Our agency runs 40 public medical supply depots whose shelf maps are out of date, which costs picking time and stock.
We will tender for a self-driving wheeled robot that drives the aisles, maps them in three dimensions and finds its way by that map.

1. Quantity: 100 a year.
2. Price: aim for 25,000 euros each, with first-year tooling included.
3. Size: at most 550 mm wide, 850 mm long and 620 mm high, to pass under our conveyors. It must turn on the spot within a circle of 1.4 m.
4. Mass: at most 60 kg, for a two-person lift.
5. Load: 50 kg of further equipment, fixed to its structure later.
6. Travel: at least 3 m/s on the level, and a 7 degree dock ramp with the full load.
7. Floors: dusty concrete indoors. With one wheel on a 10 mm step, all wheels must stay on the ground.
8. Sensing: an all-round range picture, images on all four sides and distance travelled, all processed on board.
9. Endurance: 8 h per charge at 48 V, recharged overnight by cable.
10. Emergency stop: two independent channels. From full speed with the full load it stops within 2.5 m. If power fails, it must still brake itself. The control must bear a 200 N push.
11. Handling: staff drag and lift one end by hand, with up to 300 N upward. A stopped robot must be free to push.
12. Service: our own technicians use common hand tools. Changing the battery must not call for recalibrating the sensors against each other. Bearings and seals must be of published standard sizes, so that we can buy them by open tender.
13. Mapping runs take place in aisles closed to staff.

## Design

**What the ramp, the floor and the shift ask**

I allow 50 kg for the robot, so with its load it weighs 100 kg. On 7 degrees that needs 981 N × sin 7° = 120 N, and about 15 N more for rolling: 135 N at the floor. On 280 mm tyres this is 9.4 N m per wheel with two driven wheels. At 3 m/s the wheels turn at 205 rpm.

The computer takes 60 W, the lidar 10 W, the cameras 16 W, and fans and network switch 6 W. With driving, lights and losses I budget 140 W. Eight hours then need 1.12 kWh, and a 48 V, 24 Ah pack holds 1.15 kWh. It weighs 7 kg and is the largest single thing to place.

**Two driven wheels in front, a rocking pair behind**

Driven wheels at mid-length, with casters at both ends, would turn in the smallest circle. But six wheels on an uneven floor need springs, or the driven ones lose grip and the distance record with it. I put the driven axle near the front and two casters behind. The farthest point in a turn is a caster pointing straight out: 488 mm to its swivel, plus 45 of trail and 80 of wheel radius, makes 613 mm. The circle is 1.23 m.

Four wheels on a rigid frame would still lift one on a 10 mm step. So the casters hang from a carrier that rocks 5 degrees each way on a 16 mm pin. Across their 264 mm spacing that allows 23 mm. A single rear caster would also follow the floor, but it would have no second wheel to catch a tilt. Here rubber buffers meet the yoke at 5 degrees, and the caster on the low side then resists it.

**Motors inside the wheels**

At the 550 mm width limit, two 78 mm tyres leave 394 mm between them. Two gearmotors in line would fill most of that, where the drive electronics and their cooling should go. Gears also add play between motor and floor. I choose direct-drive hub motors. A rotor of 127.2 mm bore over a 30 mm stack, at a magnetic shear of 15 kPa, gives about 11 N m. That is 157 N at the floor against 135 N. At 225 rpm the robot does 3.3 m/s; the motor then generates 1.25 × 23.6 = 29 V, well within 48 V.

Stator and magnet ring are bought; I make the parts round them. The rotor shell is also the rim. Cut from solid, it would turn most of a 184 mm billet into chips, and a metal mould is hard to repay at 200 a year, so it is sand cast in A356 and turned. A turned cover closes it and forms the second rim flange, so the tyre slides on before the cover. Two 6204 bearings run on a fixed hollow shaft of 42CrMo4. The load stands still on their inner rings, so those slide on, and only the outer rings are pressed.

Three phase leads and one sensor cable leave through the shaft's 10 mm bore. An encoder ring in the cover gives 1440 lines a turn, or 0.6 mm of travel each. Its reading gap is 0.5 mm, set by a gauged shim, because the chip reads only to 0.8.

The shaft lies in a milled block under the axle beam. A plate presses on its flat with 25 kN. The flat is 8.2 mm wide, so it resists turning with 25 kN × 4.1 mm = 103 N m, against a peak of 25. With half the full weight on one wheel, 490 N acts 43.5 mm outside the block. The 18 mm shaft with its bore sees 41 MPa. The 70 × 8 beam sees 73 MPa where it leaves the side plate.

**A welded tub and a sensor module**

The frame is five S355 pieces, laser cut, folded where needed and welded: a 190 mm wide tub, its rails, the yoke and the beam. This needs jigs but no dies, which serves the price. The battery lies low in the tub, just behind the axle. The drive boards sit on a plate that leads their heat into the beam. Fans draw filtered air from below the rear, and it leaves through the deck above the drive boards.

Lidar, cameras and inertial unit stand on one 4 mm aluminium deck. I could hang the cameras on the shell, but each service would then move them. Instead their brackets sit on pairs of 4 mm dowels 50 mm apart, in a hole and a slot of 4.03: about 0.03° of turn each way. Deck, sensors and roof lift off as one module, and two 6 mm dowels bring it back to its place on the frame.

The lidar needs height. Set straight on the roof, its optical centre would be 46 mm above it, and the rear edge, 375 mm away, would cut the view at 7 degrees down. A tall mast breaks the 620 mm limit. Four 203 mm posts put the centre at 522 mm, and the view clears the rear edge to about 17 degrees down. The white pedestal round the posts carries none of the lidar's weight and stands 1 mm clear of it.

The shell's sides and roof are 2 mm aluminium sheet. The faceted ends and the pedestal are vacuum formed in ABS. An injection tool for the ends, at perhaps 40,000 euros, would add 400 euros to each robot in the first year. Windows, lenses and bezels are cut flat by laser.

**Stopping through the motors**

A friction brake in each hub would cost width, mass and money. I stop through the motors; only holding on a slope still needs such brakes, as the check shows. Each stop button has one contact in the plus and one in the return of both the main contactor's coil and the drives' enable supply. Either alone removes the torque. While the logic has power, the drives hold 15 A: 2 × 15 × 1.25 / 0.14 = 268 N, which stops 100 kg from 3.3 m/s in about 2.0 m. Without power, a relay's closed contact loads each motor with a 1.5 ohm resistor. A release knob in the tub's front wall opens both loops, so that the robot can be pushed.

The rear fascia carries one stop button. It is steel where the front one is aluminium, because steel is three times as stiff under the 200 N push.

That button lies 160 mm above the floor, so one must bend low to reach it. A second one, in series in both channels, therefore stands on the roof, at 430 mm. In the middle of the roof the 2 mm sheet spans 256 mm between its screws, and 200 mm of its width would give about 7 mm under 200 N. So the button stands over the left side panel's lip, 29 mm from the bend: 200 N × 29 mm on 100 mm of the lip's width makes 87 MPa, about half its yield. At the shoulder's lower bend, 51 mm from the push, it is at most 153 MPa, four fifths. The lidar sees over the button to 23 degrees down.

The handle's load goes past the plastic cap into a 3 mm steel bracket. At its screw holes 300 N × 86 mm = 26 N m acts on 99 mm of net width: 175 MPa, half the yield of S355.

**Cables, assembly and service**

Two plugs under the deck join the module to the tub. One is the roof button's, and with it out the robot can't drive. The order is frame, motors, caster carrier, drive boards, battery, then the finished module, the fascias and the end caps. For a battery change, two screws free each end cap with its fascia and four more free the module, all from below. Four screws in the tub's sides then free the battery's strap, once the battery, and the fuse and power board on the strap, are unplugged.

**Check against the brief**

1. Quantity: the processes suit 100 a year.
2. Price: not costed. Sheet metal, sand casting, vacuum forming and standard bought units serve it, but parts, work and first-year tooling must be quoted and summed against 25,000 euros before release.
3. Size: met without the brakes, 744 mm long, 552 high and 499 wide over the hubs, or 514 with both casters turned out; circle 1.23 m. The brakes may add (550 − 499) / 2 = 25 mm on each side; whether they fit in that is to be checked.
4. Mass: met without the brakes, load posts and larger pack with its longer tub, about 52 kg by the model's volumes, 2 more than I allowed. So these must add no more than 60 − 52 = 8 kg together; to be weighed.
5. Load: met for strength. 500 N on a 200 mm strip of deck, across 184 mm between the rails, gives 43 MPa, or 53 where an air slot takes 36 mm of the strip, against a yield of about 240. Fixing is missed: there is no open load bed and no fixing point, so the equipment needs mounts through the roof. The robot must bring them: threaded posts on the deck, above the rails. In front, the network switch and the fuse board stand in their place and must first find another. How high the load may sit without tipping the robot, hiding the lidar's view or barring the way to the roof's stop button is to be worked out, and it must come off before the module is lifted.
6. Travel: 3.3 m/s met by calculation. On the ramp 157 N stand against 135 N, but brakes and larger pack may raise that to 135 N × 1.1 = 149 N. The climb and the grip on dust are to be tested.
7. Floors: met, 23 mm against 10, and still 15 with both casters turned inward. Dust sealing is to be tested.
8. Sensing: met, with lidar, four stereo and four fisheye cameras, encoders and an on-board computer.
9. Endurance: 8.2 h by calculation, to be tested. There is no reserve for an ageing pack. Once 3% is lost it misses the shift, so it needs a larger, heavier pack, sized from the maker's ageing figures and the current that holds the brakes open. The present one fills its bay, so the tub must grow to the rear; how far the casters' swing allows that is to be checked. Charging at 5 A takes about 5 h.
10. Stop: two channels, met. 2.0 m on the level by calculation, or 2.2 m at the full 60 kg with brakes and larger pack, if the tyres grip, to be tested on dust; down the loaded ramp it is 3.7 m, or 4.4 m with them, so the controller slows it to 2.4 m/s before a ramp, which it knows from the map, and holds it to that speed wherever it has no map yet. It is then down to a creep in 1.9 m, or stopped in 2.3 m with them. With power lost it brakes itself, but I estimate 3.8 m fully loaded: the spring-applied brakes described below must bring that within 2.5 m, to be worked out with the time they take to close. Whether the rear fascia bears 200 N is still to be calculated, and the give of fascia and roof under it is to be tested.
11. Handling: met, 175 MPa at 300 N; free to push with the release turned and, once they are fitted, both brakes latched open.
12. Service: met for the battery. Bearings are standard sizes, and lidar, cameras and inertial unit stay on their deck, but changing a pressed wheel bearing takes a press: missed for common hand tools. A screw puller and pressing discs, worked with spanners, therefore come with the robot, and are to be tried before its release. The drive wheels' bearings are also bonded in, so they need warming, and that this spares the magnets is to be tested. The shaft seals miss the need for standard sizes: they are 5 mm wide, and DIN 3760 starts at 7, so the motor cover needs a seat for a listed one.
13. Closed aisles: this one matters. Nothing on board is a safety-rated detector of people, so it may drive itself only there. How the depots keep people out, and how the robot gets to the aisles, I have yet to ask the buyer.

One more weak spot must go. With no friction brake a stopped robot creeps on a slope, and switched off with its full load I estimate that it would roll down the dock ramp at over 1 m/s, so it is parked on the level. Power can fail on the ramp too, so each drive wheel needs a spring-applied brake with a hand release that latches open. With the robot at its full 60 kg, it must give at least 120 N × 1.1 × 0.14 m / 2 = 9.2 N m, even when worn. It costs width, mass and power, and that it doesn't lift an empty robot's casters in a stop is to be worked out.

**Open points**

The model that follows has none of these yet:
- Brakes, load posts, standard shaft seals, and larger pack with its longer tub: they hold up its release.

design.py (build123d, millimetres) builds the pieces and their assembly, and ends with product, the parts list, where each made piece names the folder of its shop programs. Its other words: bodies: what moves as one, the first standing still; joins: how the copies of a body hold; joints: a tree, each at 0 in the pose drawn; stops: copies that meet at the end of a range; rolls: how it runs on the floor; cables: drawn only; order: each copy with the way it comes from, and how far; show: about six seconds of the product at work; along: threaded on before the wire is fixed; carries: the load of its use; yearly: how many are made in a year; spec: the ratings, loads, sizes and flows of such a product; drives: what moves each axis; tools: tool points with their payload; tolerances: datums, sizes and fits that matter, by piece. Part 1 of 4:

FILE: design.py
"""Warehouse mapping robot: two hub motors, two casters on a rocking carrier, and a sensor deck under a faceted shell.

The origin lies on the floor under the middle of the drive axle; +y is forward.
"""

import math

from build123d import *


# Wheels
TYRE_D, TYRE_W, TRACK = 280, 78, 413
AXLE_Z = TYRE_D / 2
TREAD_ROWS, TREAD_DEPTH, TREAD_SLANT = 36, 2, 40
CASTER_D, CASTER_W, CASTER_X = 160, 34, 132
CARRIER_Y, TRAIL, ROCK = -470, 45, 5  # swivel line, trail and the carrier's swing each way

# Shell
BODY_Y, BAND_L, BODY_HALF = -232, 600, 166
BAND_Z, HEM_Z, SHOULDER_Z, TOP_Z = 187, 265, 386, 408
TOP_HALF = BODY_HALF - (TOP_Z - SHOULDER_Z)
NOSE, CHIN_ANGLE, CAP_DRAFT = 48, 42, 3  # each end cap's overhang, its undercut facet and the fall of its top
CHIN_RISE = NOSE * math.tan(math.radians(CHIN_ANGLE))
WALL, SKIN_T, SEAM = 3, 2, 0.8  # formed walls, sheet covers and the gap between covers
REAR_Y, FRONT_Y = BODY_Y - BAND_L / 2, BODY_Y + BAND_L / 2
END_WINDOW, END_WINDOW_Z = (178, 58), 359
SIDE_WINDOW, SIDE_WINDOW_Z = (130, 76), 327
PANE_T, BEZEL_T, PANE_LAP, GASKET_T, GASKET_GAP = 3, 3, (17, 14), 1.5, 1  # the gasket as cut and as squeezed
SHOULDER_D, SHOULDER_THREAD = 4, 4  # of the M3 shoulder screws
END_SHOULDER, SIDE_SHOULDER = (wall + GASKET_GAP + PANE_T for wall in (WALL, SKIN_T))
LENS_W, LENS_H, LENS_SKEW, LENS_Z, FACET_SCREW = 25, 71, 13, 349, (18, 48)
LIGHT_BOARD, LIGHT_HOLDER, LIGHT_PITCH, LIGHT_DEPTH = (18, 96), (98, 31, 2), 86, 12  # board, holder, screw pitch and depth behind the facet
PEDESTAL_Y, PEDESTAL_FOOT, PEDESTAL_TOP, PEDESTAL_HOLE = -205, 242, 108, 105
PEDESTAL_R, CAP_R, CAP_TRIM, GLUE_LINE = 7, 6, 1, 0.1
PEDESTAL_H = (PEDESTAL_FOOT - PEDESTAL_TOP) / 2
PEDESTAL_SCREW, PEDESTAL_BLOCK, INSERT_L, ROOF_OPENING = (55, 99), (16, -8, 12), 8, (170, 170)
PORT_W, PORT_L, PORT_LAND = 18, 27, 1.2
ROOF_SCREWS = [(100, REAR_Y + 10), *((128, PEDESTAL_Y + k * 200) for k in (-1, 0, 1)), (100, FRONT_Y - 10)]  # of the right side
PANEL_FLANGE_X, PANEL_LIP_X = 140, 90  # inner edges of the side panel's bottom and top flanges
PANEL_SCREW_X, PANEL_SCREW_YS = 150, (-420, -190, 46)
VEE_TOP, VEE_TIP, VEE_Z, STOP_Z = 160, 48, 136, 160
ROOF_STOP_AT, ROOF_STOP_ROOM = (-115, -370), 33  # the second stop button, and the hole for its nut in the left panel's lip
FRONT_HALF, BUTTON_X, BUTTON_Z = 160, 66, 224  # front fascia with power button and charge socket, whose backs reach into the tub
FASCIA_LIP, FASCIA_TAB, TAB_FROM, LIMITER_D = 12, 32, 64, 9
NOSE_FOOT, KEEPER_AT = 52, (80, 44)  # the nose bracket's foot and its keepers, from the band's face
SKIRT_NOTCH = (70, 12)  # over the caster's fork
HANDLE_X, HANDLE_D, HANDLE_LEG, HANDLE_R, HANDLE_TURN = 90, 12, 20, 26, 65
HANDLE_BOW = (HANDLE_X - HANDLE_R * (1 - math.cos(math.radians(HANDLE_TURN)))) / math.cos(math.radians(HANDLE_TURN))
FOOT_SIZE, FOOT_R, FOOT_FLOOR, HANDLE_THREAD = (23, 22, 18), 3, 3, 14

# Frame
CLEARANCE, TUB_HALF, FRAME_T = 69, 95, 3
TUB_IN, PAN_Z, PAN_REAR, PAN_FRONT = TUB_HALF - FRAME_T, CLEARANCE + 4, -270, 57
DECK_T, DECK_HALF = 4, 161
DECK_Z = HEM_Z - SKIN_T
FRAME_TOP = DECK_Z - DECK_T
RAIL_HALF, RAIL_SCREW_X, NOSE_SCREW_IN = 125, 112, 20
DECK_SCREW_YS, DECK_DOWEL_YS = (BODY_Y - 125, BODY_Y + 125), (BODY_Y - 210, BODY_Y + 210)
NOSE_SCREW_YS = (REAR_Y + NOSE_SCREW_IN, FRONT_Y - NOSE_SCREW_IN)
RAIL_SCREW_HOLE, RAIL_DOWEL_HOLE, RAIL_SLOT_L = 7, 6.3, 12
BEAM_HALF, BEAM_W, BEAM_T, BEAM_Z = 163, 70, 8, 158
BLOCK_X, BLOCK_SIZE, CLAMP_SIZE = 136, (54, 66, 25), (48, 60, 10)
CLAMP_SCREWS = [(x, y) for x in (-14, 14) for y in (-17, 17)]
BLOCK_DOWELS, DOWEL_SLOT = [(0, -26), (0, 26)], (7.5, 6.02, 9.5)
GROMMET_D, GROMMET_BORE, STOP_GROMMET, ROOF_STOP_GROMMET, RISER_GROMMET = 20, 13, (-40, 238), (-11, 238), (18, 238)
AIR_SLOTS, AIR_SLOT, AIR_PITCH, BUTTON_HOLE, CHARGE_HOLE = 7, (52, 8), 14, 27, 21  # in the tub's front wall
PANEL_LEAD_D, RISER_LEADS = 4.5, ((-2.5, 4), (2.5, 3))  # leads of all buttons and the charge socket; place and diameter of the riser's two
P_CLIP_W, P_CLIP_T, P_CLIP_REACH = 10, 1.6, 9
P_CLIP_RISE = PANEL_LEAD_D / 2 + P_CLIP_T
YOKE_CLIP_XS, YOKE_CLIP_Z, STOP_CLIP_YS, STOP_LEAD_Z, TUB_CLIP_AT = (-22, -55), 186, (-400, -330), 218, (-40, 238)  # where P-clips hold these leads

# Hub motor, along its axis from the tyre's middle, outward positive
RIM_D, BEAD, FLANGE_D, FLANGE_T = 165, 28, 184, 8  # 6.5 inch bead seat
STATOR_D, STATOR_BORE, STACK, SLOTS, POLES = 126, 80, 30, 27, 30
AIR_GAP, MAGNET_T, RING_D, RING_W = 0.6, 3, 142, 32
MOTOR_BEARING, INNER_SEAT, OUTER_SEAT = (20, 47, 14), -19, 22  # 6204, and the shaft's two shoulders
JOURNAL_D = MOTOR_BEARING[0] - 0.02  # a sliding fit in the inner rings, which stand still under the load
SEAL, SEAL_AT = (20, 32, 5), -39  # DIN 3760
SHIM = (20.1, 28, 0.3)  # DIN 988, chosen to leave the bearings 0.05 of end play
RING_PIN, RING_PIN_AT, RING_PIN_IN, RING_GROOVE, RING_PRESS_FROM = (4, 12), -13, 1.5, (4.1, 1.8), -9
COVER_DOWEL, COVER_DOWEL_IN, COVER_DOWEL_HOLE = (4, 10), 6, 4.2
ENCODER_PIN, ENCODER_PIN_IN, ENCODER_PIN_R, ENCODER_SEAT = (3, 8), 5.5, 31.5, 70
PHASE_D, PHASE_PITCH, PHASE_Y, SENSOR_LEAD_D, SENSOR_LEAD_Y, POTTING_L = 2.6, 2.8, 1.5, 3, -2.5, 15  # the leads in the shaft's bore
SHAFT_END, SHAFT_COLLAR, SHAFT_SEAT, SHAFT_BORE, SHAFT_BORE_TO, SHAFT_FLAT = -100, 27, 25, 10, -6, 8
SHAFT_TAIL, RAMP_AT, RAMP_ANGLE = 18, -42.5, 20  # the clamped end and the seal's lead-in, ISO 6194-1
RAMP_TO = RAMP_AT + (JOURNAL_D - SHAFT_TAIL) / 2 / math.tan(math.radians(RAMP_ANGLE))
CABLE_HOLE_D, CABLE_HOLE_AT, CABLE_HOLE_DEPTH, CABLE_BUSH_BORE = 14, -9, 15.5, 12
CIRCLIP, CIRCLIP_GROOVE = (23.9, 30, 1.2), 1.3  # DIN 471 for 25
KEY, KEY_AT, KEY_SEAT, KEYWAY_TOP = (18, 8, 7), 10, 8.5, 15.8  # DIN 6885 A 8 x 7
CUP_FROM, CUP_FLOOR, CUP_TO, CUP_BORE, CUP_SHOULDER = -12, 1, 19, 63, 86
CUP_NOTCH, CUP_HOLES, CUP_HOLE_D, CUP_HOLE_R = (22, 9), 4, 12, 22.5
COVER_T, COVER_SPIGOT, COVER_REGISTER, COVER_NOSE = 5, 3, 143, -40.5
COVER_PCD, COVER_SCREWS, COVER_THREAD = 154, 6, 12
ENCODER_RING, ENCODER_BORE, ENCODER_WEB = (56, 64, 8), 40, 2.5
SENSOR_CHIP_H, ENCODER_GAP, SENSOR_SHIM = 1.1, 0.5, 0.6  # the shim sets the gap within 0.1; the chip reads its 2 mm poles across 0.8
FINE_TRACK_R, HALL_TRACK_R = 23, 30  # 36 pole pairs on the fine track give 1440 lines a turn
HALL_R, HALL_SPAN, HALL_SCREW_R, HALL_SCREW_ANGLE = (16, 39.5), 75, 35.5, 60
DISC_IN, DISC_OUT, DOME, SPOKES, SPOKE_BLEND, SHELL_RECESS = 25, 32, 43, 5, 2, 39
PRESS, CORE_PRESS, BEARING_GRIP, WHEEL_BEARING_GRIP, DOWEL_GRIP, GLUE_GAP, TYRE_STRETCH = 0.04, 0.08, 0.02, 0.06, 0.02, 0.1, 4

# Caster carrier and casters
CARRIER_W, CARRIER_H, CARRIER_Z, CARRIER_SLOT, CARRIER_SLOT_X = 48, 36, 195, (36, 24), 38
SWIVEL_BEARING, WHEEL_BEARING = (15, 35, 11), (8, 22, 7)  # 6202 and 608
SWIVEL_BORE = 30
BUSH, BUSH_FLANGE = (16, 22, 16), (28, 3)  # ISO 2795
BUFFER_X, BUFFER_D, BUFFER_H, BUFFER_THREAD = 72, 20, 15, 12
YOKE_T, YOKE_IN, PIN_PILOT, PIN_TAIL, PIN_FLATS = 4, CARRIER_W / 2 + BUSH_FLANGE[1] + 0.3, 13, 8, 13
YOKE_Z = CARRIER_Z + round((BUFFER_X + BUFFER_D / 2) * math.sin(math.radians(ROCK)) + (CARRIER_H / 2 + BUFFER_H) * math.cos(math.radians(ROCK)), 1)
FORK_W, FORK_T, CROWN_T, FORK_TOP, FORK_FRONT, FORK_BACK, FORK_EYE, AXLE_SINK = 55, 8, 8, 170, 22, -32, 14, 18
HUB_D, HUB_RIM, HUB_W, HUB_WEB, HUB_RECESS, HUB_BORE = 130, 30, 33, 8, (19, 58), 19
STEM_HEAD, STEM_FLATS, THREAD_L, RELIEF = (26, 5), 22, 20, (9.4, 3)
COLLAR_H = CARRIER_Z - CARRIER_H / 2 - FORK_TOP
STEM_L = CROWN_T + COLLAR_H + CARRIER_H - 0.5
AXLE_SPACER_L = (FORK_W - 2 * FORK_T - HUB_W) / 2

# Battery bay and drive electronics
BATTERY, PAD, PAD_R, PAD_SQUEEZE = (176, 198, 125), (110, 170, 3), 6, 0.4
BATTERY_PLAY = TUB_IN - PAD[2] - BATTERY[0] / 2  # to the pads at both sides and behind
BATTERY_Y = PAN_REAR + FRAME_T + PAD[2] + BATTERY_PLAY + BATTERY[1] / 2
BATTERY_Z = PAN_Z + FRAME_T + PAD[2]
GRIP_WELL, GRIP_BAR = (100, 90, 36), (20, 12)
BATTERY_PLUG, BATTERY_PLUG_AT, BATTERY_PLUG_IN, BATTERY_POLE = (11, 22, 24), (68, 70), 8, 5.5
STRAP_T, STRAP_HALF, STRAP_RISE, STRAP_LIP = 2, TUB_IN - 0.3, 26, (150, 18)
STRAP_Z = BATTERY_Z + BATTERY[2] + PAD[2] - PAD_SQUEEZE
STRAP_TOP = STRAP_Z + STRAP_T
STRAP_SCREW_YS, STRAP_SCREW_Z, STRAP_SETTING = (-235, -130), 223, 3
BOARD_T, BOARD_LIFT = 1.6, 6
ENCODER_AT = CUP_FROM - SENSOR_SHIM - BOARD_T - SENSOR_CHIP_H - ENCODER_GAP - ENCODER_RING[2]
BASE_BOARD, BASE_BOARD_AT = (150, 96), (0, -206)
CONTACTOR, CONTACTOR_AT, MAIN_FUSE, MAIN_FUSE_AT, EAR = (36, 36, 36), (-50, -100), (22, 44, 22), (6, -104), (12, 4)
MAIN_SWITCH, MAIN_SWITCH_FLANGE, MAIN_SWITCH_Z, MAIN_SWITCH_POLE = (32, 36), (64, 42, 4), 122, 6
MAIN_SWITCH_SCREWS, MAIN_KEY, MAIN_KEY_COLLAR = [(-24, 0), (24, 0)], (12, 14), (16, 3)
RELEASE_X, KEY_L, KNOB_L = -64, 44, 36
RESISTOR, RESISTOR_Y, RESISTOR_SCREWS, RESISTOR_POLE_X = (110, 46, 22), -5, [(-45, 0), (45, 0)], -15
STOP_RESISTOR, STOP_RESISTOR_X, STOP_RESISTOR_SCREWS, STOP_RESISTOR_POLE_Y = (24, 60, 20), 70, [(0, -20), (0, 20)], 9
DRIVE_BOARD, DRIVE_BOARD_X, DRIVE_BOARD_Y = (80, 96), 45, 3
DRIVE_HOLES = [(x, y) for x in (-35, 35) for y in (-27, 43)]
HEAT_PLATE, HEAT_BOSS, HEAT_SCREW_YS = (176, 96, 7), (8, 5), (-14, 22)
THERMAL_PAD, THERMAL_PAD_Y, THERMAL_SQUEEZE = (50, 18, 1.5), -10, 0.3
DRIVE_BOARD_Z = BEAM_Z + BEAM_T + HEAT_PLATE[2] + HEAT_BOSS[1]

# Sensor deck
LIDAR_D, LIDAR_BASE_D, LIDAR_HEIGHTS, LIDAR_Z = 100, 103, (24, 46, 6), 476
LIDAR_RECESS, LIDAR_RECESS_ANGLE = (12, 14, 3), 60  # in both rear flanks of its base
LIDAR_PLATE, LIDAR_PCD, LIDAR_DOWEL_ANGLE, LIDAR_CABLE_D = (96, 10), 76, 22.5, 22
LIDAR_DOWEL, DIAMOND_D, DIAMOND_LAND, DIAMOND_ANGLE = (4, 14), 3.97, 1, 60  # both pins; the diamond pin's head, its lands and the angle between its flats
DIAMOND_COLLAR, DIAMOND_SEAT = (6, 1.8), (6.5, 2)  # its collar lies in a counterbore, shut in by the lidar
POST_D, POST_PITCH, POST_THREAD, POST_SPIGOT, POST_SEAT = 16, 50, 16, (7.98, 1.8), (8.02, 2)
POST_L = LIDAR_Z - LIDAR_PLATE[1] - DECK_Z
BRACKET_T, BRACKET_W, BRACKET_FOOT, BRACKET_SCREWS = 3, 110, 35, [(-40, 24), (40, 24)]
BRACKET_DOWELS, SENSOR_DOWEL, SENSOR_DOWEL_HOLE, DECK_DOWEL = [(-25, 24), (25, 24)], (4, 8), 4.03, (6, 12)
BRACKET_SLOT = (6, SENSOR_DOWEL_HOLE)  # the first dowel places a camera bracket, the second only sets its heading
END_BRACKET_IN, SIDE_BRACKET_X = 14, 106
END_CAMERA_ZS, SIDE_CAMERA_ZS = (345, 374), (310, 343)  # stereo camera, fisheye camera
CAMERA_H, CAMERA_DEPTH, CAMERA_LENS, STEREO_SCREW_X, FISHEYE_SCREW_X = 26, 44, 8, 45, 11
COMPUTER, COMPUTER_AT, COMPUTER_PITCH = (110, 110, 72), (0, -88), 90
SWITCH, SWITCH_AT = (56, 70, 26), (108, -42)
CONVERTER, CONVERTER_X, CONVERTER_Y = (56, 56, 28), 50, -335
FUSE_BOARD, FUSE_BOARD_AT = (60, 90), (-104, -42)
IMU, IMU_PITCH, IMU_DOWELS = (28, 28, 14), 20, [(0, -9), (0, 9)]
FAN, FAN_PITCH, FAN_X, FAN_Y = (60, 60, 25), 50, 45, -400
FILTER_FRAME, FILTER_H, FILTER_WALL, FILTER_BARB, GRILLE_PITCH, GRILLE_GAP = (64, 64, 4), 12, 1.2, 0.5, 7, 5.5
RISER_AT, STOP_RISER_AT, ROUND_SOCKET, ROUND_SOCKET_FLANGE, ROUND_PLUG_L = (0, -312), (0, -352), (16, 9, 18), (19, 2), 34  # GX16: thread, and length before and behind the panel's face
BUTTON_L, STOP_L = 32, 42
LIGHT_LANE, LEAD_HEIGHT, CLIP_YS = PANEL_FLANGE_X - 5, 3, (-450, -325, -200)
# Sockets of the computer: the way that each looks, its place across that side, and its height
COMPUTER_PORTS = {"front stereo": ((0, 1, 0), -14, 47), "front fisheye": ((0, 1, 0), 14, 47), "rear stereo": ((0, -1, 0), -42, 47), "rear fisheye": ((0, -1, 0), 42, 47),
                  "left stereo": ((-1, 0, 0), -37, 47), "left fisheye": ((-1, 0, 0), -15, 47), "right stereo": ((1, 0, 0), -37, 47), "right fisheye": ((1, 0, 0), -15, 47),
                  "inertial": ((0, -1, 0), 0, 18), "can": ((0, -1, 0), 0, 36), "left antenna": ((0, -1, 0), -14, 60), "right antenna": ((0, -1, 0), 14, 60),
                  "network": ((1, 0, 0), 38, 52), "supply": ((1, 0, 0), -37, 20)}
COMPUTER_SOCKETS = {name: ((way[0] * COMPUTER[0] / 2 or u, way[1] * COMPUTER[1] / 2 or u, z), way) for name, (way, u, z) in COMPUTER_PORTS.items()}
SOCKET_H, CONTACTOR_POLES, CONVERTER_POLE_X, SWITCH_PORT_YS, POLE_Z = 4, ((-7, 12), (7, 12), (0, 28)), 12, (-20, 0, 20), 12

# Connectors on the boards, from each board's middle
DRIVE_PLUGS = {"phases": (0, -40), "sensor": (21, -27), "power": (-21, -27), "brake": (-32, -18), "link": (0, 43)}
BASE_PLUGS = {"contactor": (-50, 39), "battery": (3, 39), "left drive": (36, 38), "right drive": (56, 38), "left link": (48, 2), "right link": (66, 2), "button": (66, -18),
              "charge": (-66, -12), "coil": (-40, 4), "stop": (-40, -32), "roof stop": (-11, -32), "resistor": (-32, 14), "riser": (13, -38), "riser can": (23, -38)}
FUSE_PLUGS = {"inlet": (0, -38), "rear left": (-21, -22), "left fan": (-21, -7), "lidar": (-21, 8), "front left": (-21, 23),
              "rear right": (21, -22), "right fan": (21, -7), "switch": (21, 8), "front right": (21, 23)}
SENSOR_PLUG, PLUG_H, TERMINAL_PITCH, MAIN_PITCH, TERMINAL_IN, TERMINAL_Z = (-19, -14), 7, 5.08, 9.52, 5, 4.4

PITCH = {3: 0.5, 4: 0.7, 5: 0.8, 6: 1, 8: 1.25, 12: 1.75}
CLEAR = {3: 3.4, 4: 4.5, 5: 5.5, 6: 6.6, 8: 9}
CLINCH = {4: (5.4, 7.9, 2), 5: (6.4, 8.7, 2), 6: (8.7, 11, 4)}  # shank, body and height of a self-clinching nut
STANDOFF_D = 4.2
UP, DOWN = (Align.CENTER, Align.CENTER, Align.MIN), (Align.CENTER, Align.CENTER, Align.MAX)
SIDES = (-1, 1)

# Planes on an end cap, whose origin lies in the band's face and which looks toward -y
CHIN = Plane((0, -NOSE / 2, HEM_Z + CHIN_RISE / 2), (1, 0, 0), (0, -CHIN_RISE, -NOSE))
FACETS = [Plane((s * (BODY_HALF - NOSE / 2 - 1), -NOSE / 2 - 1, LENS_Z), (1, s, 0), (s, -1, 0)) for s in SIDES]
CAP_FACE = Plane((0, -NOSE, END_WINDOW_Z), (1, 0, 0), (0, -1, 0))
# The right side panel's outer face, and the pedestal's rear slope at its foot
PANEL_FACE = Plane((BODY_HALF, BODY_Y, SIDE_WINDOW_Z), (0, 1, 0), (1, 0, 0))
SLOPE = Plane((0, -PEDESTAL_FOOT / 2, 0), (1, 0, 0), (0, -1, 1))
# The mouth of the hole through which a motor's leads enter its shaft
CABLE_HOLE = Plane((0, SHAFT_COLLAR / 2, CABLE_HOLE_AT), (1, 0, 0), (0, 1, 0))
# The mouth of the ring pin's hole in the rim, and the tub's front wall at the main switch and the brake release
RING_PIN_HOLE = Plane((0, RIM_D / 2, RING_PIN_AT), (1, 0, 0), (0, 1, 0))
SWITCH_FACE = Plane((0, PAN_FRONT, MAIN_SWITCH_Z), (1, 0, 0), (0, 1, 0))
RELEASE_FACE = Plane((RELEASE_X, PAN_FRONT, MAIN_SWITCH_Z), (0, 0, 1), (0, 1, 0))
# The seats of the P-clips, at their screws: on the yoke, along the left side plate, and in the tub
YOKE_FRONT = CARRIER_Y + YOKE_IN + YOKE_T
YOKE_CLIPS = [Plane((YOKE_CLIP_XS[0] - P_CLIP_REACH, YOKE_FRONT, YOKE_CLIP_Z), (1, 0, 0), (0, 1, 0)), Plane((YOKE_CLIP_XS[1], YOKE_FRONT, STOP_LEAD_Z - P_CLIP_REACH), (0, 0, 1), (0, 1, 0))]
STOP_CLIPS = [Plane((-TUB_IN, y, STOP_LEAD_Z - P_CLIP_REACH), (0, 0, 1), (1, 0, 0)) for y in STOP_CLIP_YS]
TUB_CLIPS = [Plane((s * TUB_IN, TUB_CLIP_AT[0], TUB_CLIP_AT[1] - P_CLIP_REACH), (0, 0, 1), (-s, 0, 0)) for s in SIDES]


def grid(w, h, at=(0, 0)):
    """The four corners of a hole pattern."""
    return [(at[0] + sx * w / 2, at[1] + sy * h / 2) for sx in SIDES for sy in SIDES]


def ring(radius, count, start=0):
    return [(radius * math.cos(a), radius * math.sin(a)) for a in (math.radians(start + k * 360 / count) for k in range(count))]


def board_holes(size, at=(0, 0)):
    return grid(size[0] - 10, size[1] - 10, at)


def ear_holes(size, at=(0, 0)):
    """The two screws beside a unit with ears."""
    return [(at[0] + s * (size[0] + EAR[0]) / 2, at[1]) for s in SIDES]


def window_screws(size):
    return [*grid(100, size[1] + 16), *((s * (size[0] / 2 + 10), 0) for s in SIDES)]


def facet_screws(side):
    """At the two far corners of a lens."""
    return [(-k * side * FACET_SCREW[0], k * FACET_SCREW[1]) for k in SIDES]


def level(z):
    return Plane.XY.offset(z)


def underside(z):
    """A plane that looks down; its y is the piece's -y."""
    return Plane((0, 0, z), (1, 0, 0), (0, 0, -1))


HALL_SCREWS = [(s * HALL_SCREW_R * math.sin(math.radians(HALL_SCREW_ANGLE)), -HALL_SCREW_R * math.cos(math.radians(HALL_SCREW_ANGLE))) for s in SIDES]
POSTS = grid(POST_PITCH, POST_PITCH, (0, PEDESTAL_Y))
LIDAR_DOWELS = ring(LIDAR_PCD / 2, 2, LIDAR_DOWEL_ANGLE)  # the round dowel, then the diamond pin
DRIVE_SCREWS = [(s * DRIVE_BOARD_X + x, y) for s in SIDES for x, y in DRIVE_HOLES]
BASE_SCREWS = [*board_holes(BASE_BOARD), (-22, BASE_BOARD[1] / 2 - 5), (0, 5 - BASE_BOARD[1] / 2)]
STRAP_STANDOFFS = [(BASE_BOARD_AT[0] + x, BASE_BOARD_AT[1] + y) for x, y in BASE_SCREWS]
STRAP_STUDS = [*ear_holes(CONTACTOR, CONTACTOR_AT), *ear_holes(MAIN_FUSE, MAIN_FUSE_AT)]
SWITCH_SCREWS = [(SWITCH_AT[0], SWITCH_AT[1] + s * (SWITCH[1] + EAR[0]) / 2) for s in SIDES]
DECK_UNIT_SCREWS = [*(p for s in SIDES for p in ear_holes(CONVERTER, (s * CONVERTER_X, CONVERTER_Y))), *SWITCH_SCREWS]
FAN_SCREWS = [p for s in SIDES for p in grid(FAN_PITCH, FAN_PITCH, (s * FAN_X, FAN_Y))]
COMPUTER_SCREWS = grid(COMPUTER_PITCH, COMPUTER_PITCH, COMPUTER_AT)
IMU_SCREWS = [(s * IMU_PITCH / 2, PEDESTAL_Y) for s in SIDES]
DECK_SCREWS, NOSE_SCREWS = ([(s * RAIL_SCREW_X, y) for y in ys for s in SIDES] for ys in (DECK_SCREW_YS, NOSE_SCREW_YS))
PEDESTAL_SCREWS = grid(2 * PEDESTAL_SCREW[0], 2 * PEDESTAL_SCREW[1], (0, PEDESTAL_Y))
DECK_DOWELS = [(-RAIL_SCREW_X, y) for y in DECK_DOWEL_YS]
KEEPERS = [(s * KEEPER_AT[0], y) for y in (REAR_Y + KEEPER_AT[1], FRONT_Y - KEEPER_AT[1]) for s in SIDES]
COVER_DOWEL_AT, ENCODER_PIN_AT = (0, -COVER_PCD / 2), (0, ENCODER_PIN_R)

# Places of the sub-assemblies: left then right, rear then front
HALF_TURN = Rot(0, 0, 180)
WHEELS = [turn * Plane((TRACK / 2, 0, AXLE_Z), (0, 1, 0), (1, 0, 0)).location for turn in (HALF_TURN, Location())]
ENDS = [Pos(0, REAR_Y), Pos(0, FRONT_Y) * HALF_TURN]
FLANKS = [Pos(0, 2 * BODY_Y) * HALF_TURN, Location()]
SWIVELS = [Pos(s * CASTER_X, CARRIER_Y) for s in SIDES]
CASTERS = [swivel * Pos(0, -TRAIL, CASTER_D / 2) * Rot(0, 90, 0) for swivel in SWIVELS]
PIVOT = Pos(0, CARRIER_Y, CARRIER_Z) * Rot(-90, 0, 0)
END_BRACKETS = [end * Pos(0, END_BRACKET_IN, DECK_Z) for end in ENDS]
SIDE_BRACKETS = [flank * Pos(SIDE_BRACKET_X, BODY_Y, DECK_Z) * Rot(0, 0, 90) for flank in FLANKS]
BRACKET_FEET = [tuple((place * Pos(*p)).position)[:2] for place in END_BRACKETS + SIDE_BRACKETS for p in BRACKET_SCREWS]
SENSOR_DOWELS = [*(tuple((place * Pos(*p)).position)[:2] for place in END_BRACKETS + SIDE_BRACKETS for p in BRACKET_DOWELS), *((x, PEDESTAL_Y + y) for x, y in IMU_DOWELS)]
ROOF = Pos(0, PEDESTAL_Y, TOP_Z + SKIN_T + GLUE_LINE)
PEDESTAL_BLOCKS = [Pos(x, y, TOP_Z + SKIN_T) * Rot(0, 0, 180 * (y < PEDESTAL_Y)) for x, y in PEDESTAL_SCREWS]
LIDAR = Pos(0, PEDESTAL_Y, LIDAR_Z)
LIDAR_PINS = [LIDAR * Pos(x, y, -LIDAR_PLATE[1]) * Rot(0, 0, LIDAR_DOWEL_ANGLE) for x, y in LIDAR_DOWELS]
FLIP = Rot(180, 0, 0)
BLOCKS = [Pos(s * BLOCK_X, 0, AXLE_Z) for s in SIDES]
HEAT = Pos(0, DRIVE_BOARD_Y, BEAM_Z + BEAM_T)
DRIVE_BOARDS = [Pos(s * DRIVE_BOARD_X, DRIVE_BOARD_Y, DRIVE_BOARD_Z) for s in SIDES]
SENSOR_BOARDS = [wheel * Pos(0, 0, CUP_FROM - SENSOR_SHIM) * Rot(0, 180, 0) for wheel in WHEELS]
BASE_BOARD_PLACE = Pos(*BASE_BOARD_AT, STRAP_TOP + BOARD_LIFT)
FUSE_BOARD_PLACE = Pos(*FUSE_BOARD_AT, DECK_Z + BOARD_LIFT)
CORNERS = [end * facet.location for end in ENDS for facet in FACETS]
LIGHT_BOARDS = [corner * Pos(0, 0, -LIGHT_DEPTH - BOARD_T) for corner in CORNERS]
END_WINDOWS = [end * CAP_FACE.location for end in ENDS]
SIDE_WINDOWS = [flank * PANEL_FACE.location for flank in FLANKS]
CHINS = [end * CHIN.location for end in ENDS]
STEREOS, FISHEYES = ([place * Pos(0, 0, zs[k] - DECK_Z) * Rot(90, 0, 0) for places, zs in ((END_BRACKETS, END_CAMERA_ZS), (SIDE_BRACKETS, SIDE_CAMERA_ZS)) for place in places] for k in (0, 1))
STOP = ENDS[0] * Pos(0, 0, STOP_Z) * Rot(90, 0, 0)
ROOF_STOP = Pos(*ROOF_STOP_AT, TOP_Z + SKIN_T)
BUTTON, CHARGE = (ENDS[1] * Pos(s * BUTTON_X, 0, BUTTON_Z) * Rot(90, 0, 0) for s in SIDES)
ANTENNAS = [ROOF * HALF_TURN * SLOPE.location * Pos(-s * 35, 58, -WALL) for s in SIDES]
BATTERY_PLACE = Pos(0, BATTERY_Y, BATTERY_Z)
BATTERY_SOCKET = BATTERY_PLACE * Pos(*BATTERY_PLUG_AT, BATTERY[2] - BATTERY_PLUG_IN)
PADS = [BATTERY_PLACE * face for face in (FLIP, Pos(0, -BATTERY[1] / 2 - BATTERY_PLAY, BATTERY[2] / 2) * Rot(90, 0, 0) * Rot(0, 0, 90),
                                          *(Pos(s * (BATTERY[0] / 2 + BATTERY_PLAY), 0, BATTERY[2] / 2) * Rot(0, s * 90, 0) for s in SIDES), Pos(0, 0, STRAP_Z - PAD[2] - BATTERY_Z))]
RESISTOR_PLACE = Pos(0, RESISTOR_Y, PAN_Z + FRAME_T)
STOP_RESISTORS = [RESISTOR_PLACE * Pos(s * STOP_RESISTOR_X, 0) for s in SIDES]
P_CLIPS = [seat.location for seat in YOKE_CLIPS + STOP_CLIPS + TUB_CLIPS]
RISER, STOP_RISER = (Pos(*spot, FRAME_TOP) * FLIP for spot in (RISER_AT, STOP_RISER_AT))
FILTERS = [Pos(s * FAN_X, FAN_Y, FRAME_TOP) * FLIP for s in SIDES]
STRAP_SIDES = [Pos(s * STRAP_HALF, y, STRAP_SCREW_Z) * Rot(0, s * 90, 0) for s in SIDES for y in STRAP_SCREW_YS]


def polygon(plane, points, radius=0):
    """A closed outline; a third number in a point, or else the radius, rounds that corner."""
    with BuildSketch(plane) as outline:
        Polygon(*(p[:2] for p in points), align=None)
        for p in points:
            if r := (p[2] if len(p) > 2 else radius):
                fillet(outline.vertices().sort_by_distance(p[:2])[0], r)
    return outline.sketch


def strip(plane, points, t):
    """The section of a bent sheet: the points run along one face, the metal lies to their left, and each inside radius is t."""
    spots = [Vector(p) for p in points]
    ways = [(b - a).normalized() for a, b in zip(spots, spots[1:])]
    near, far = [], []
    for spot, before, after in zip(spots, [ways[0], *ways], [*ways, ways[-1]]):
        across = spot + Vector(0, 0, 1).cross(before + after) * (t / (1 + before.dot(after)))
        turn = round(before.cross(after).Z, 6)
        near.append((spot.X, spot.Y, turn and (2 * t if turn > 0 else t)))
        far.append((across.X, across.Y, turn and (t if turn > 0 else 2 * t)))
    return polygon(plane, near + far[::-1])


def profile(points):
    """The half section (radius, z) of a round piece; a third number chamfers that corner, or rounds it if it is negative."""
    corners = []
    for before, point, after in zip([points[-1], *points], points, [*points[1:], points[0]]):
        here = Vector(point[:2])
        size = point[2] if len(point) > 2 else 0
        ends = [here + (Vector(p[:2]) - here).normalized() * size for p in (before, after)] if size > 0 else [here]
        corners += [(p.X, p.Y, max(-size, 0)) for p in ends]
    return polygon(Plane.XZ, corners)


def rounded(plane, size, radius, at=(0, 0)):
    with BuildSketch(plane) as outline:
        with Locations(at):
            RectangleRounded(size[0], size[1], radius)
    return outline.sketch


def slots(plane, points, size, angle=0):
    with BuildSketch(plane) as outline:
        with Locations(*points):
            SlotOverall(*size, rotation=angle)
    return outline.sketch


def holes(plane, points, d, depth):
    """Plain holes into the face that lies in the plane."""
    with Locations(*(plane.location * Pos(*p) for p in points)):
        Cylinder(d / 2, depth, align=DOWN, mode=Mode.SUBTRACT)


def tapped(plane, points, d, depth):
    """Blind threads, drilled three pitches deeper."""
    holes(plane, points, d, depth)
    holes(plane, points, d - PITCH[d], depth + 3 * PITCH[d])


def reamed(plane, points, d, depth):
    """Blind seats for dowels; the reamer stops short of the drill's point."""
    holes(plane, points, d - DOWEL_GRIP, depth + 0.4 * d - 0.5)
    holes(plane, points, d - 0.3, depth + 0.4 * d)


def cut(sketch, depth):
    extrude(sketch, depth, both=True, mode=Mode.SUBTRACT)


def trim(sketch):
    extrude(sketch, 1000, both=True, mode=Mode.INTERSECT)


# Frame: five pieces, MAG welded in a jig and then powder coated


def make_pan():
    """Floor, front wall and rear wall of the tub."""
    top, front = FRAME_TOP - 2, Plane.XZ.offset(FRAME_T - PAN_FRONT)
    with BuildPart() as pan:
        extrude(strip(Plane.YZ, [(PAN_REAR, top), (PAN_REAR, PAN_Z), (PAN_FRONT, PAN_Z), (PAN_FRONT, top)], FRAME_T), TUB_IN, both=True)
        holes(Plane.XZ.offset(-PAN_REAR), [STOP_GROMMET, ROOF_STOP_GROMMET, RISER_GROMMET], GROMMET_D, FRAME_T)
        for face in (SWITCH_FACE, RELEASE_FACE):
            holes(face, [(0, 0)], MAIN_SWITCH[0] + 1, FRAME_T)
            holes(face, MAIN_SWITCH_SCREWS, 4, FRAME_T)
        holes(Plane(RESISTOR_PLACE), RESISTOR_SCREWS, CLEAR[4], FRAME_T)
        for place in STOP_RESISTORS:
            holes(Plane(place), STOP_RESISTOR_SCREWS, CLEAR[4], FRAME_T)
        holes(front, [(BUTTON_X, BUTTON_Z)], BUTTON_HOLE, FRAME_T)
        holes(front, [(-BUTTON_X, BUTTON_Z)], CHARGE_HOLE, FRAME_T)
        cut(slots(front, [(AIR_PITCH * (k - (AIR_SLOTS - 1) / 2), BUTTON_Z) for k in range(AIR_SLOTS)], AIR_SLOT, 90), FRAME_T)  # air outlet
    return pan.part


def make_right_side_plate():
    """Wall of the tub and rail of the deck, notched over the caster carrier. Its rear edge backs the fascia behind the stop button."""
    rear, front, rail_z, notch_z = REAR_Y + SKIN_T + 0.4, FRONT_Y - 6, BAND_Z + 3, CARRIER_Z + 32
    notch = [CARRIER_Y + s * YOKE_IN for s in SIDES]
    outer = Plane.YZ.offset(TUB_HALF)
    with BuildPart() as plate:
        extrude(strip(Plane.XZ.offset(-front), [(RAIL_HALF, FRAME_TOP), (TUB_IN, FRAME_TOP), (TUB_IN, CLEARANCE)], FRAME_T), front - rear, dir=(0, -1, 0))
        trim(polygon(Plane.YZ, [(front, FRAME_TOP), (rear, FRAME_TOP), (rear, rail_z, 3), (notch[0], rail_z, 2), (notch[0], notch_z, 4), (notch[1], notch_z, 4), (notch[1], rail_z, 2),
                                (PAN_REAR - 80, rail_z, 20), (PAN_REAR - 5, rail_z - 75, 20), (PAN_REAR - 5, CLEARANCE, 8), (front, CLEARANCE, 8)]))
        cut(rounded(outer, (BEAM_W + 0.6, BEAM_T + 0.4), 0.5, (0, BEAM_Z + BEAM_T / 2)), FRAME_T)
        holes(outer, [(0, AXLE_Z)], GROMMET_D, FRAME_T)
        holes(TUB_CLIPS[1], [(0, 0)], 4, FRAME_T)
        cut(slots(outer, [(y, STRAP_SCREW_Z) for y in STRAP_SCREW_YS], (CLEAR[5] + STRAP_SETTING, CLEAR[5]), 90), FRAME_T)  # the strap is pressed down, then tightened
        holes(level(FRAME_TOP), SWITCH_SCREWS, 6.5, FRAME_T)
        holes(level(FRAME_TOP), [(RAIL_SCREW_X, y) for y in DECK_SCREW_YS + NOSE_SCREW_YS], RAIL_SCREW_HOLE, FRAME_T)
    return plate.part


def make_left_side_plate():
    """A round hole and a slot take the deck's dowels. After welding, a jig pinned in these two drills the screw holes of both rails."""
    with BuildPart() as plate:
        add(make_right_side_plate())
        mirror(about=Plane.YZ, mode=Mode.REPLACE)
        holes(level(FRAME_TOP), DECK_DOWELS[1:], RAIL_DOWEL_HOLE, FRAME_T)
        cut(slots(level(FRAME_TOP), DECK_DOWELS[:1], (RAIL_SLOT_L, RAIL_DOWEL_HOLE), 90), FRAME_T)
        for seat in STOP_CLIPS:
            holes(seat, [(0, 0)], 4, FRAME_T)
    return plate.part


def make_axle_beam():
    with BuildPart() as beam:
        extrude(rounded(Plane.XY, (2 * BEAM_HALF, BEAM_W), 5), BEAM_T)
        for s in SIDES:
            holes(level(BEAM_T), [(s * BLOCK_X + x, y) for x, y in CLAMP_SCREWS], 8, BEAM_T)
            holes(level(BEAM_T), [(s * BLOCK_X + x, y) for x, y in BLOCK_DOWELS], 5.98, BEAM_T)
        holes(level(BEAM_T), [(0, y) for y in HEAT_SCREW_YS], 6, BEAM_T)
    return beam.part


def make_yoke():
    """Straddles the caster carrier; the origin lies on the pivot."""
    out, top, eye = YOKE_IN + YOKE_T, YOKE_Z - CARRIER_Z + YOKE_T, 18
    with BuildPart() as yoke:
        extrude(strip(Plane.YZ, [(out, -eye), (out, top), (-out, top), (-out, -eye)], YOKE_T), TUB_IN, both=True)
        trim(polygon(Plane.XZ, [(-TUB_IN, top), (-TUB_IN, 0), (-45, -eye, 20), (45, -eye, 20), (TUB_IN, 0), (TUB_IN, top)]))
        holes(Plane.XZ.offset(out), [(0, 0)], BUSH[0], YOKE_T)
        holes(Plane.XZ.offset(-YOKE_IN), [(0, 0)], PIN_PILOT, YOKE_T)
        holes(Plane.XZ.offset(-YOKE_IN), [(seat.origin.X, seat.origin.Z - CARRIER_Z) for seat in YOKE_CLIPS], 4, YOKE_T)
    return yoke.part


def make_axle_block():
    """Saddle for a motor shaft; the origin lies on the shaft's axis."""
    top = BEAM_Z - AXLE_Z
    with BuildPart() as block:
        extrude(rounded(level(top), BLOCK_SIZE, 4), -BLOCK_SIZE[2])
        cut(slots(Plane.YZ, [(0, -SHAFT_TAIL / 2)], (2 * SHAFT_TAIL, SHAFT_TAIL), 90), BLOCK_SIZE[0])
        holes(level(top), CLAMP_SCREWS, CLEAR[8], BLOCK_SIZE[2])
        holes(level(top), BLOCK_DOWELS[:1], DOWEL_SLOT[1], BLOCK_SIZE[2])
        cut(slots(level(top), BLOCK_DOWELS[1:], DOWEL_SLOT[:2], 90), DOWEL_SLOT[2])
    return block.part


def make_clamp_plate():
    """Presses on the shaft's flat with 25 kN, its four screws at 10 N m, and so holds four times the motor's peak torque."""
    with BuildPart() as plate:
        extrude(rounded(Plane.XY, CLAMP_SIZE, 4), -CLAMP_SIZE[2])
        holes(Plane.XY, CLAMP_SCREWS, CLEAR[8], CLAMP_SIZE[2])
    return plate.part


# Hub motor: z runs outward along the axle, y points up


def make_motor_shaft():
    """The clamped end is thinner than the seal's lip, which meets only a smooth cone; a thin fitting sleeve covers the flat, and passes through the bearing.
    Both journals slide into their bearings with anti-fretting paste; the two shoulders hold the wheel, one each way."""
    r, tail, collar, seat, tip = JOURNAL_D / 2, SHAFT_TAIL / 2, SHAFT_COLLAR / 2, (SHAFT_SEAT + PRESS) / 2, OUTER_SEAT + MOTOR_BEARING[2]
    with BuildPart() as shaft:
        revolve(profile([(SHAFT_BORE / 2, SHAFT_END, 0.5), (tail, SHAFT_END, 1), (tail, RAMP_AT), (r, RAMP_TO),
                         (r, INNER_SEAT + SHIM[2]), (collar, INNER_SEAT + SHIM[2], 0.4), (collar, CUP_FLOOR), (seat, CUP_FLOOR),
                         (seat, CUP_TO), (CIRCLIP[0] / 2, CUP_TO), (CIRCLIP[0] / 2, CUP_TO + CIRCLIP_GROOVE), (seat, CUP_TO + CIRCLIP_GROOVE), (seat, OUTER_SEAT, 0.5),
                         (r, OUTER_SEAT), (r, tip, 1), (0, tip), (0, SHAFT_BORE_TO + 2), (SHAFT_BORE / 2, SHAFT_BORE_TO)]), Axis.Z)
        with Locations((0, -SHAFT_FLAT, BLOCK_X - TRACK / 2)):
            Box(2 * r, r, CLAMP_SIZE[0] + 0.4, align=(Align.CENTER, Align.MAX, Align.CENTER), mode=Mode.SUBTRACT)
        holes(CABLE_HOLE, [(0, 0)], CABLE_HOLE_D, CABLE_HOLE_DEPTH)
        extrude(slots(Plane.XZ.offset(-KEY_SEAT), [(0, KEY_AT)], KEY[:2], 90), -collar, mode=Mode.SUBTRACT)
    return shaft.part


def make_stator_carrier():
    """A cup between shaft and stator, which grips tighter as it warms. The notch takes the stator's terminal block."""
    seat = (STATOR_BORE + CORE_PRESS) / 2
    with BuildPart() as cup:
        revolve(profile([(CUP_BORE / 2, CUP_FROM, 0.5), (seat, CUP_FROM, 0.8), (seat, STACK / 2), (CUP_SHOULDER / 2, STACK / 2), (CUP_SHOULDER / 2, CUP_TO, 0.5), (SHAFT_SEAT / 2, CUP_TO),
                         (SHAFT_SEAT / 2, CUP_FLOOR, 0.4), (CUP_BORE / 2, CUP_FLOOR)]), Axis.Z)
        with Locations((0, 0, CUP_FLOOR)):
            Box(KEY[1], KEYWAY_TOP, CUP_TO - CUP_FLOOR, align=(Align.CENTER, Align.MIN, Align.MIN), mode=Mode.SUBTRACT)
        with Locations((0, 0, CUP_FROM)):
            Box(CUP_NOTCH[0], STATOR_BORE, CUP_NOTCH[1], align=(Align.CENTER, Align.MIN, Align.MIN), mode=Mode.SUBTRACT)
        holes(level(CUP_TO), ring(CUP_HOLE_R, CUP_HOLES, 45), CUP_HOLE_D, CUP_TO - CUP_FLOOR)
        tapped(underside(CUP_FROM), [(x, -y) for x, y in HALL_SCREWS], 3, 7)
    return cup.part


def shell_faces():
    """The faces of the rotor shell that stay as cast: outside from the flange to the dome, inside from the boss to the drum."""
    outside = [(RIM_D / 2 - 3, BEAD + FLANGE_T), (RIM_D / 2 - 9, DISC_OUT, -5), (38, DISC_OUT, -5), (28, DOME, -5)]
    inside = [(29, OUTER_SEAT), (31, DISC_IN, -3), (66, DISC_IN, -4), (66.5, RING_W / 2)]
    return outside, inside


def shell_ribs():
    """Spokes with blended feet on the outer face, and low ribs inside; all have draft."""
    with BuildPart() as ribs:
        side = [(13, DISC_OUT - 1), (13, DISC_OUT - 0.1), (7.8, DISC_OUT - 0.1, SPOKE_BLEND), (6.8, BEAD + FLANGE_T - 0.5, 1)]
        for k in range(SPOKES):
            extrude(polygon(Plane.YZ.rotated((0, 0, 90 + k * 360 / SPOKES)).offset(29), side + [(-p[0], *p[1:]) for p in side[::-1]]), 51)
        with BuildSketch(level(DISC_IN + 1)):
            with PolarLocations(47.5, COVER_SCREWS):
                Rectangle(41, 6)
        extrude(amount=-3.5, taper=10)
    return ribs.part

def make_rotor_shell():
    """Rim, magnet drum and outer bearing seat in one casting. A pin under the tyre finds the magnet ring's groove before the press fit begins, and carries the torque when that slackens hot.
    A dowel lets the cover go on one way only, so that the commutation track keeps its phase to the magnets."""
    outside, inside = shell_faces()
    seat, floor = (MOTOR_BEARING[1] - BEARING_GRIP) / 2, OUTER_SEAT + MOTOR_BEARING[2]
    with BuildPart() as shell:
        revolve(profile([(COVER_REGISTER / 2, -BEAD, 0.5), (RIM_D / 2, -BEAD, 1), (RIM_D / 2, BEAD), (FLANGE_D / 2, BEAD, 1), (FLANGE_D / 2, BEAD + FLANGE_T, 1), *outside, (0, DOME),
                         (0, floor + 1.5), (SHELL_RECESS / 2, floor + 1.5), (SHELL_RECESS / 2, floor), (seat, floor), (seat, OUTER_SEAT, 0.5), *inside,
                         (RING_D / 2, RING_W / 2), (RING_D / 2, RING_PRESS_FROM), (COVER_REGISTER / 2, RING_PRESS_FROM - 2)]), Axis.Z)
        add(shell_ribs())
        tapped(underside(-BEAD), ring(COVER_PCD / 2, COVER_SCREWS), 5, COVER_THREAD)
        reamed(underside(-BEAD), [(COVER_DOWEL_AT[0], -COVER_DOWEL_AT[1])], COVER_DOWEL[0], COVER_DOWEL_IN)
        holes(RING_PIN_HOLE, [(0, 0)], RING_PIN[0] - DOWEL_GRIP, (RIM_D - RING_D) / 2 + 1)
    return shell.part


def make_motor_cover():
    """Inner rim flange, with the seats of bearing, seal and encoder ring. Its spigot is bedded in sealant, inside the circle of screws."""
    back, face, spigot = -BEAD - COVER_T, -BEAD + COVER_SPIGOT, (COVER_REGISTER - 0.06) / 2
    seat, boss, floor = (MOTOR_BEARING[1] - BEARING_GRIP) / 2, (ENCODER_RING[0] - GLUE_GAP) / 2, INNER_SEAT - MOTOR_BEARING[2]
    with BuildPart() as cover:
        revolve(profile([(12, COVER_NOSE), (23, COVER_NOSE), (31, back), (FLANGE_D / 2, back, 1), (FLANGE_D / 2, -BEAD, 1), (spigot, -BEAD), (spigot, face, 0.5), (ENCODER_SEAT / 2, face), (ENCODER_SEAT / 2, ENCODER_AT),
                         (boss, ENCODER_AT), (boss, INNER_SEAT, 0.5), (seat, INNER_SEAT, 0.5), (seat, floor), (SEAL[1] / 2, floor, 0.6), (SEAL[1] / 2, SEAL_AT), (12, SEAL_AT)]), Axis.Z)
        holes(level(-BEAD), ring(COVER_PCD / 2, COVER_SCREWS), CLEAR[5], COVER_T)
        holes(level(-BEAD), [COVER_DOWEL_AT], COVER_DOWEL_HOLE, COVER_T)
        reamed(level(ENCODER_AT), [ENCODER_PIN_AT], ENCODER_PIN[0], ENCODER_PIN_IN)
    return cover.part


# Caster carrier and casters


def make_caster_carrier():
    top, swivels, seat = CARRIER_H / 2, [(s * CASTER_X, 0) for s in SIDES], SWIVEL_BEARING[1] - BEARING_GRIP
    with BuildPart() as carrier:
        extrude(slots(Plane.XY, [(0, 0)], (2 * CASTER_X + CARRIER_W, CARRIER_W)), top, both=True)
        cut(slots(Plane.XY, [(s * CARRIER_SLOT_X, 0) for s in SIDES], CARRIER_SLOT), top)
        holes(level(top), swivels, SWIVEL_BORE, CARRIER_H)
        for face in (level(top), underside(-top)):
            holes(face, swivels, seat, SWIVEL_BEARING[2])
        holes(Plane.XZ.offset(CARRIER_W / 2), [(0, 0)], BUSH[1], CARRIER_W)
        tapped(level(top), [(s * BUFFER_X, 0) for s in SIDES], 6, BUFFER_THREAD)
        chamfer([e for e in carrier.edges().filter_by(GeomType.CIRCLE) if abs(e.radius - seat / 2) < 0.01 and abs(e.center().Z) > top - 0.01], 0.5)
    return carrier.part


def threaded_end(z):
    """An M12 thread that starts with a relief at z."""
    return [(RELIEF[0] / 2, z), (RELIEF[0] / 2, z + RELIEF[1]), (6, z + RELIEF[1]), (6, z + THREAD_L, 1.2), (0, z + THREAD_L)]


def make_pivot_pin():
    r, pilot, tail, step = (BUSH[0] - 0.04) / 2, (PIN_PILOT - 0.04) / 2, -YOKE_IN - YOKE_T - PIN_TAIL, YOKE_IN + YOKE_T - 0.6
    with BuildPart() as pin:
        revolve(profile([(0, tail), (r, tail, 0.8), (r, YOKE_IN, 0.4), (pilot, YOKE_IN), (pilot, step, 0.3), *threaded_end(step)]), Axis.Z)
        with Locations(*((0, s * (PIN_FLATS + r) / 2, tail) for s in SIDES)):
            Box(2 * r, r, PIN_TAIL - 1, align=UP, mode=Mode.SUBTRACT)
    return pin.part


def make_stem():
    """A socket between the fork's legs holds its hexagon while the locknut is tightened; the wheel goes in afterwards."""
    r, head = SWIVEL_BEARING[0] / 2, STEM_HEAD[0] / 2
    with BuildPart() as stem:
        revolve(profile([(0, -STEM_HEAD[1]), (head, -STEM_HEAD[1], 0.8), (head, 0), (r, 0), (r, STEM_L, 0.6), *threaded_end(STEM_L)]), Axis.Z)
        with PolarLocations((STEM_FLATS + r) / 2, 6, 30):
            Box(r, 2 * head, STEM_HEAD[1], align=DOWN, mode=Mode.SUBTRACT)
    return stem.part


def sleeve(bore, outside, length, edge=0.3):
    with BuildPart() as tube:
        revolve(profile([(bore / 2, 0), (outside / 2, 0, edge), (outside / 2, length, edge), (bore / 2, length, edge)]), Axis.Z)
    return tube.part


def make_stem_collar():
    return sleeve(SWIVEL_BEARING[0] + 0.25, 21, COLLAR_H)


def make_stem_spacer():
    return sleeve(SWIVEL_BEARING[0] + 0.25, 21, CARRIER_H - 2 * SWIVEL_BEARING[2])


def make_axle_spacer():
    return tube(WHEEL_BEARING[0] + 0.2, 12, AXLE_SPACER_L)


def make_fork_crown():
    """Welded between the two legs, over a gauge block; the origin lies on the swivel axis."""
    with BuildPart() as crown:
        extrude(rounded(Plane.XY, (FORK_W - 2 * FORK_T, FORK_FRONT - FORK_BACK), 0.5, (0, (FORK_FRONT + FORK_BACK) / 2)), -CROWN_T)
        holes(Plane.XY, [(0, 0)], SWIVEL_BEARING[0] + 0.3, CROWN_T)
    return crown.part


def fork_leg(hole, sink=0):
    """The origin lies on the axle; x points forward and y up."""
    top, front, back = FORK_TOP - CASTER_D / 2, FORK_FRONT + TRAIL, FORK_BACK + TRAIL
    with BuildPart() as leg:
        extrude(polygon(Plane.XY, [(front, top, 1), (back, top, 1), (back - 20, top - 20, 20), (-FORK_EYE - 2, -FORK_EYE, 12), (FORK_EYE, -FORK_EYE, 15), (front, top - 25, 20)]), FORK_T)
        with Locations((0, 0, FORK_T)):
            Hole(hole / 2)
            if sink:
                CounterSinkHole(hole / 2, sink / 2, counter_sink_angle=90)
    return leg.part


def make_fork_leg():
    return fork_leg(WHEEL_BEARING[0] + 0.4, AXLE_SINK)


def make_tapped_fork_leg():
    return fork_leg(WHEEL_BEARING[0])


# Battery bay and drive electronics


def make_battery_strap():
    """Holds the battery down through a pad, and carries base board, fuse and contactor. Its lip stops the battery in front."""
    rear, lip = BATTERY_Y - BATTERY[1] / 2 + 2, BATTERY_Y + BATTERY[1] / 2 + 0.3 + STRAP_T
    front, top = lip - 4 * STRAP_T, STRAP_Z + STRAP_RISE
    with BuildPart() as strap:
        extrude(strip(Plane.XZ.offset(-front), [(-STRAP_HALF, top), (-STRAP_HALF, STRAP_Z), (STRAP_HALF, STRAP_Z), (STRAP_HALF, top)], STRAP_T), front - rear, dir=(0, -1, 0))
        extrude(strip(Plane.YZ, [(lip, STRAP_TOP - STRAP_LIP[1]), (lip, STRAP_TOP), (front, STRAP_TOP)], STRAP_T), STRAP_LIP[0] / 2, both=True)
        for x in (STRAP_HALF, STRAP_T - STRAP_HALF):
            holes(Plane.YZ.offset(x), [(y, STRAP_SCREW_Z) for y in STRAP_SCREW_YS], CLINCH[5][0], STRAP_T)
        holes(level(STRAP_TOP), STRAP_STANDOFFS, STANDOFF_D, STRAP_T)
        holes(level(STRAP_TOP), STRAP_STUDS, 4, STRAP_T)
        cut(rounded(level(STRAP_TOP), [a + 7 for a in BATTERY_PLUG], 3, tuple(BATTERY_SOCKET.position)[:2]), STRAP_T)
    return strap.part


def make_battery_pad():
    with BuildPart() as pad:
        extrude(rounded(Plane.XY, PAD, PAD_R), PAD[2])
    return pad.part


def make_heat_plate():
    """Carries both drive boards, and leads their transistors' heat into the axle beam."""
    base, top = HEAT_PLATE[2], HEAT_PLATE[2] + HEAT_BOSS[1]
    with BuildPart() as plate:
        extrude(rounded(Plane.XY, HEAT_PLATE, 4), base)
        with Locations(*((x, y, base) for x, y in DRIVE_SCREWS)):
            Cylinder(HEAT_BOSS[0] / 2, HEAT_BOSS[1], align=UP)
        for s in SIDES:
            extrude(rounded(level(base), THERMAL_PAD, 2, (s * DRIVE_BOARD_X, THERMAL_PAD_Y)), HEAT_BOSS[1] - THERMAL_PAD[2] + THERMAL_SQUEEZE)
        holes(level(base), [(0, y - DRIVE_BOARD_Y) for y in HEAT_SCREW_YS], CLEAR[6], base)
        holes(level(top), DRIVE_SCREWS, 3, top)
    return plate.part


def make_thermal_pad():
    with BuildPart() as pad:
        extrude(rounded(Plane.XY, THERMAL_PAD, 2), THERMAL_PAD[2])
    return pad.part


def bare_board(size, screws):
    with BuildPart() as board:
        extrude(rounded(Plane.XY, size, 2), BOARD_T)
        holes(level(BOARD_T), screws, 3.2, BOARD_T)
    return board.part


def make_drive_board():
    return bare_board(DRIVE_BOARD, DRIVE_HOLES)


def make_base_board():
    return bare_board(BASE_BOARD, BASE_SCREWS)


def make_fuse_board():
    return bare_board(FUSE_BOARD, board_holes(FUSE_BOARD))


def make_light_board():
    return bare_board(LIGHT_BOARD, [(0, s * LIGHT_PITCH / 2) for s in SIDES])


def sensor_arc(inner, t):
    with BuildPart() as arc:
        section = [(inner, 0), (HALL_R[1], 0), (HALL_R[1], t), (inner, t)]
        revolve(polygon(Plane.XZ.rotated((0, 0, -90 - HALL_SPAN)), section), Axis.Z, 2 * HALL_SPAN)
        holes(level(t), HALL_SCREWS, 3.2, t)
    return arc.part


def make_sensor_board():
    """An arc on the stator carrier, under the encoder ring."""
    return sensor_arc(HALL_R[0], BOARD_T)


def make_sensor_shim():
    """Lies under the sensor board, and is cut from 0.1 to 1.2 thick. Once the bearing shim is chosen, a depth gauge takes the chip's height from that shim
    and the encoder ring's from the cover's bearing; the difference picks this one."""
    return sensor_arc(CUP_BORE / 2, SENSOR_SHIM)
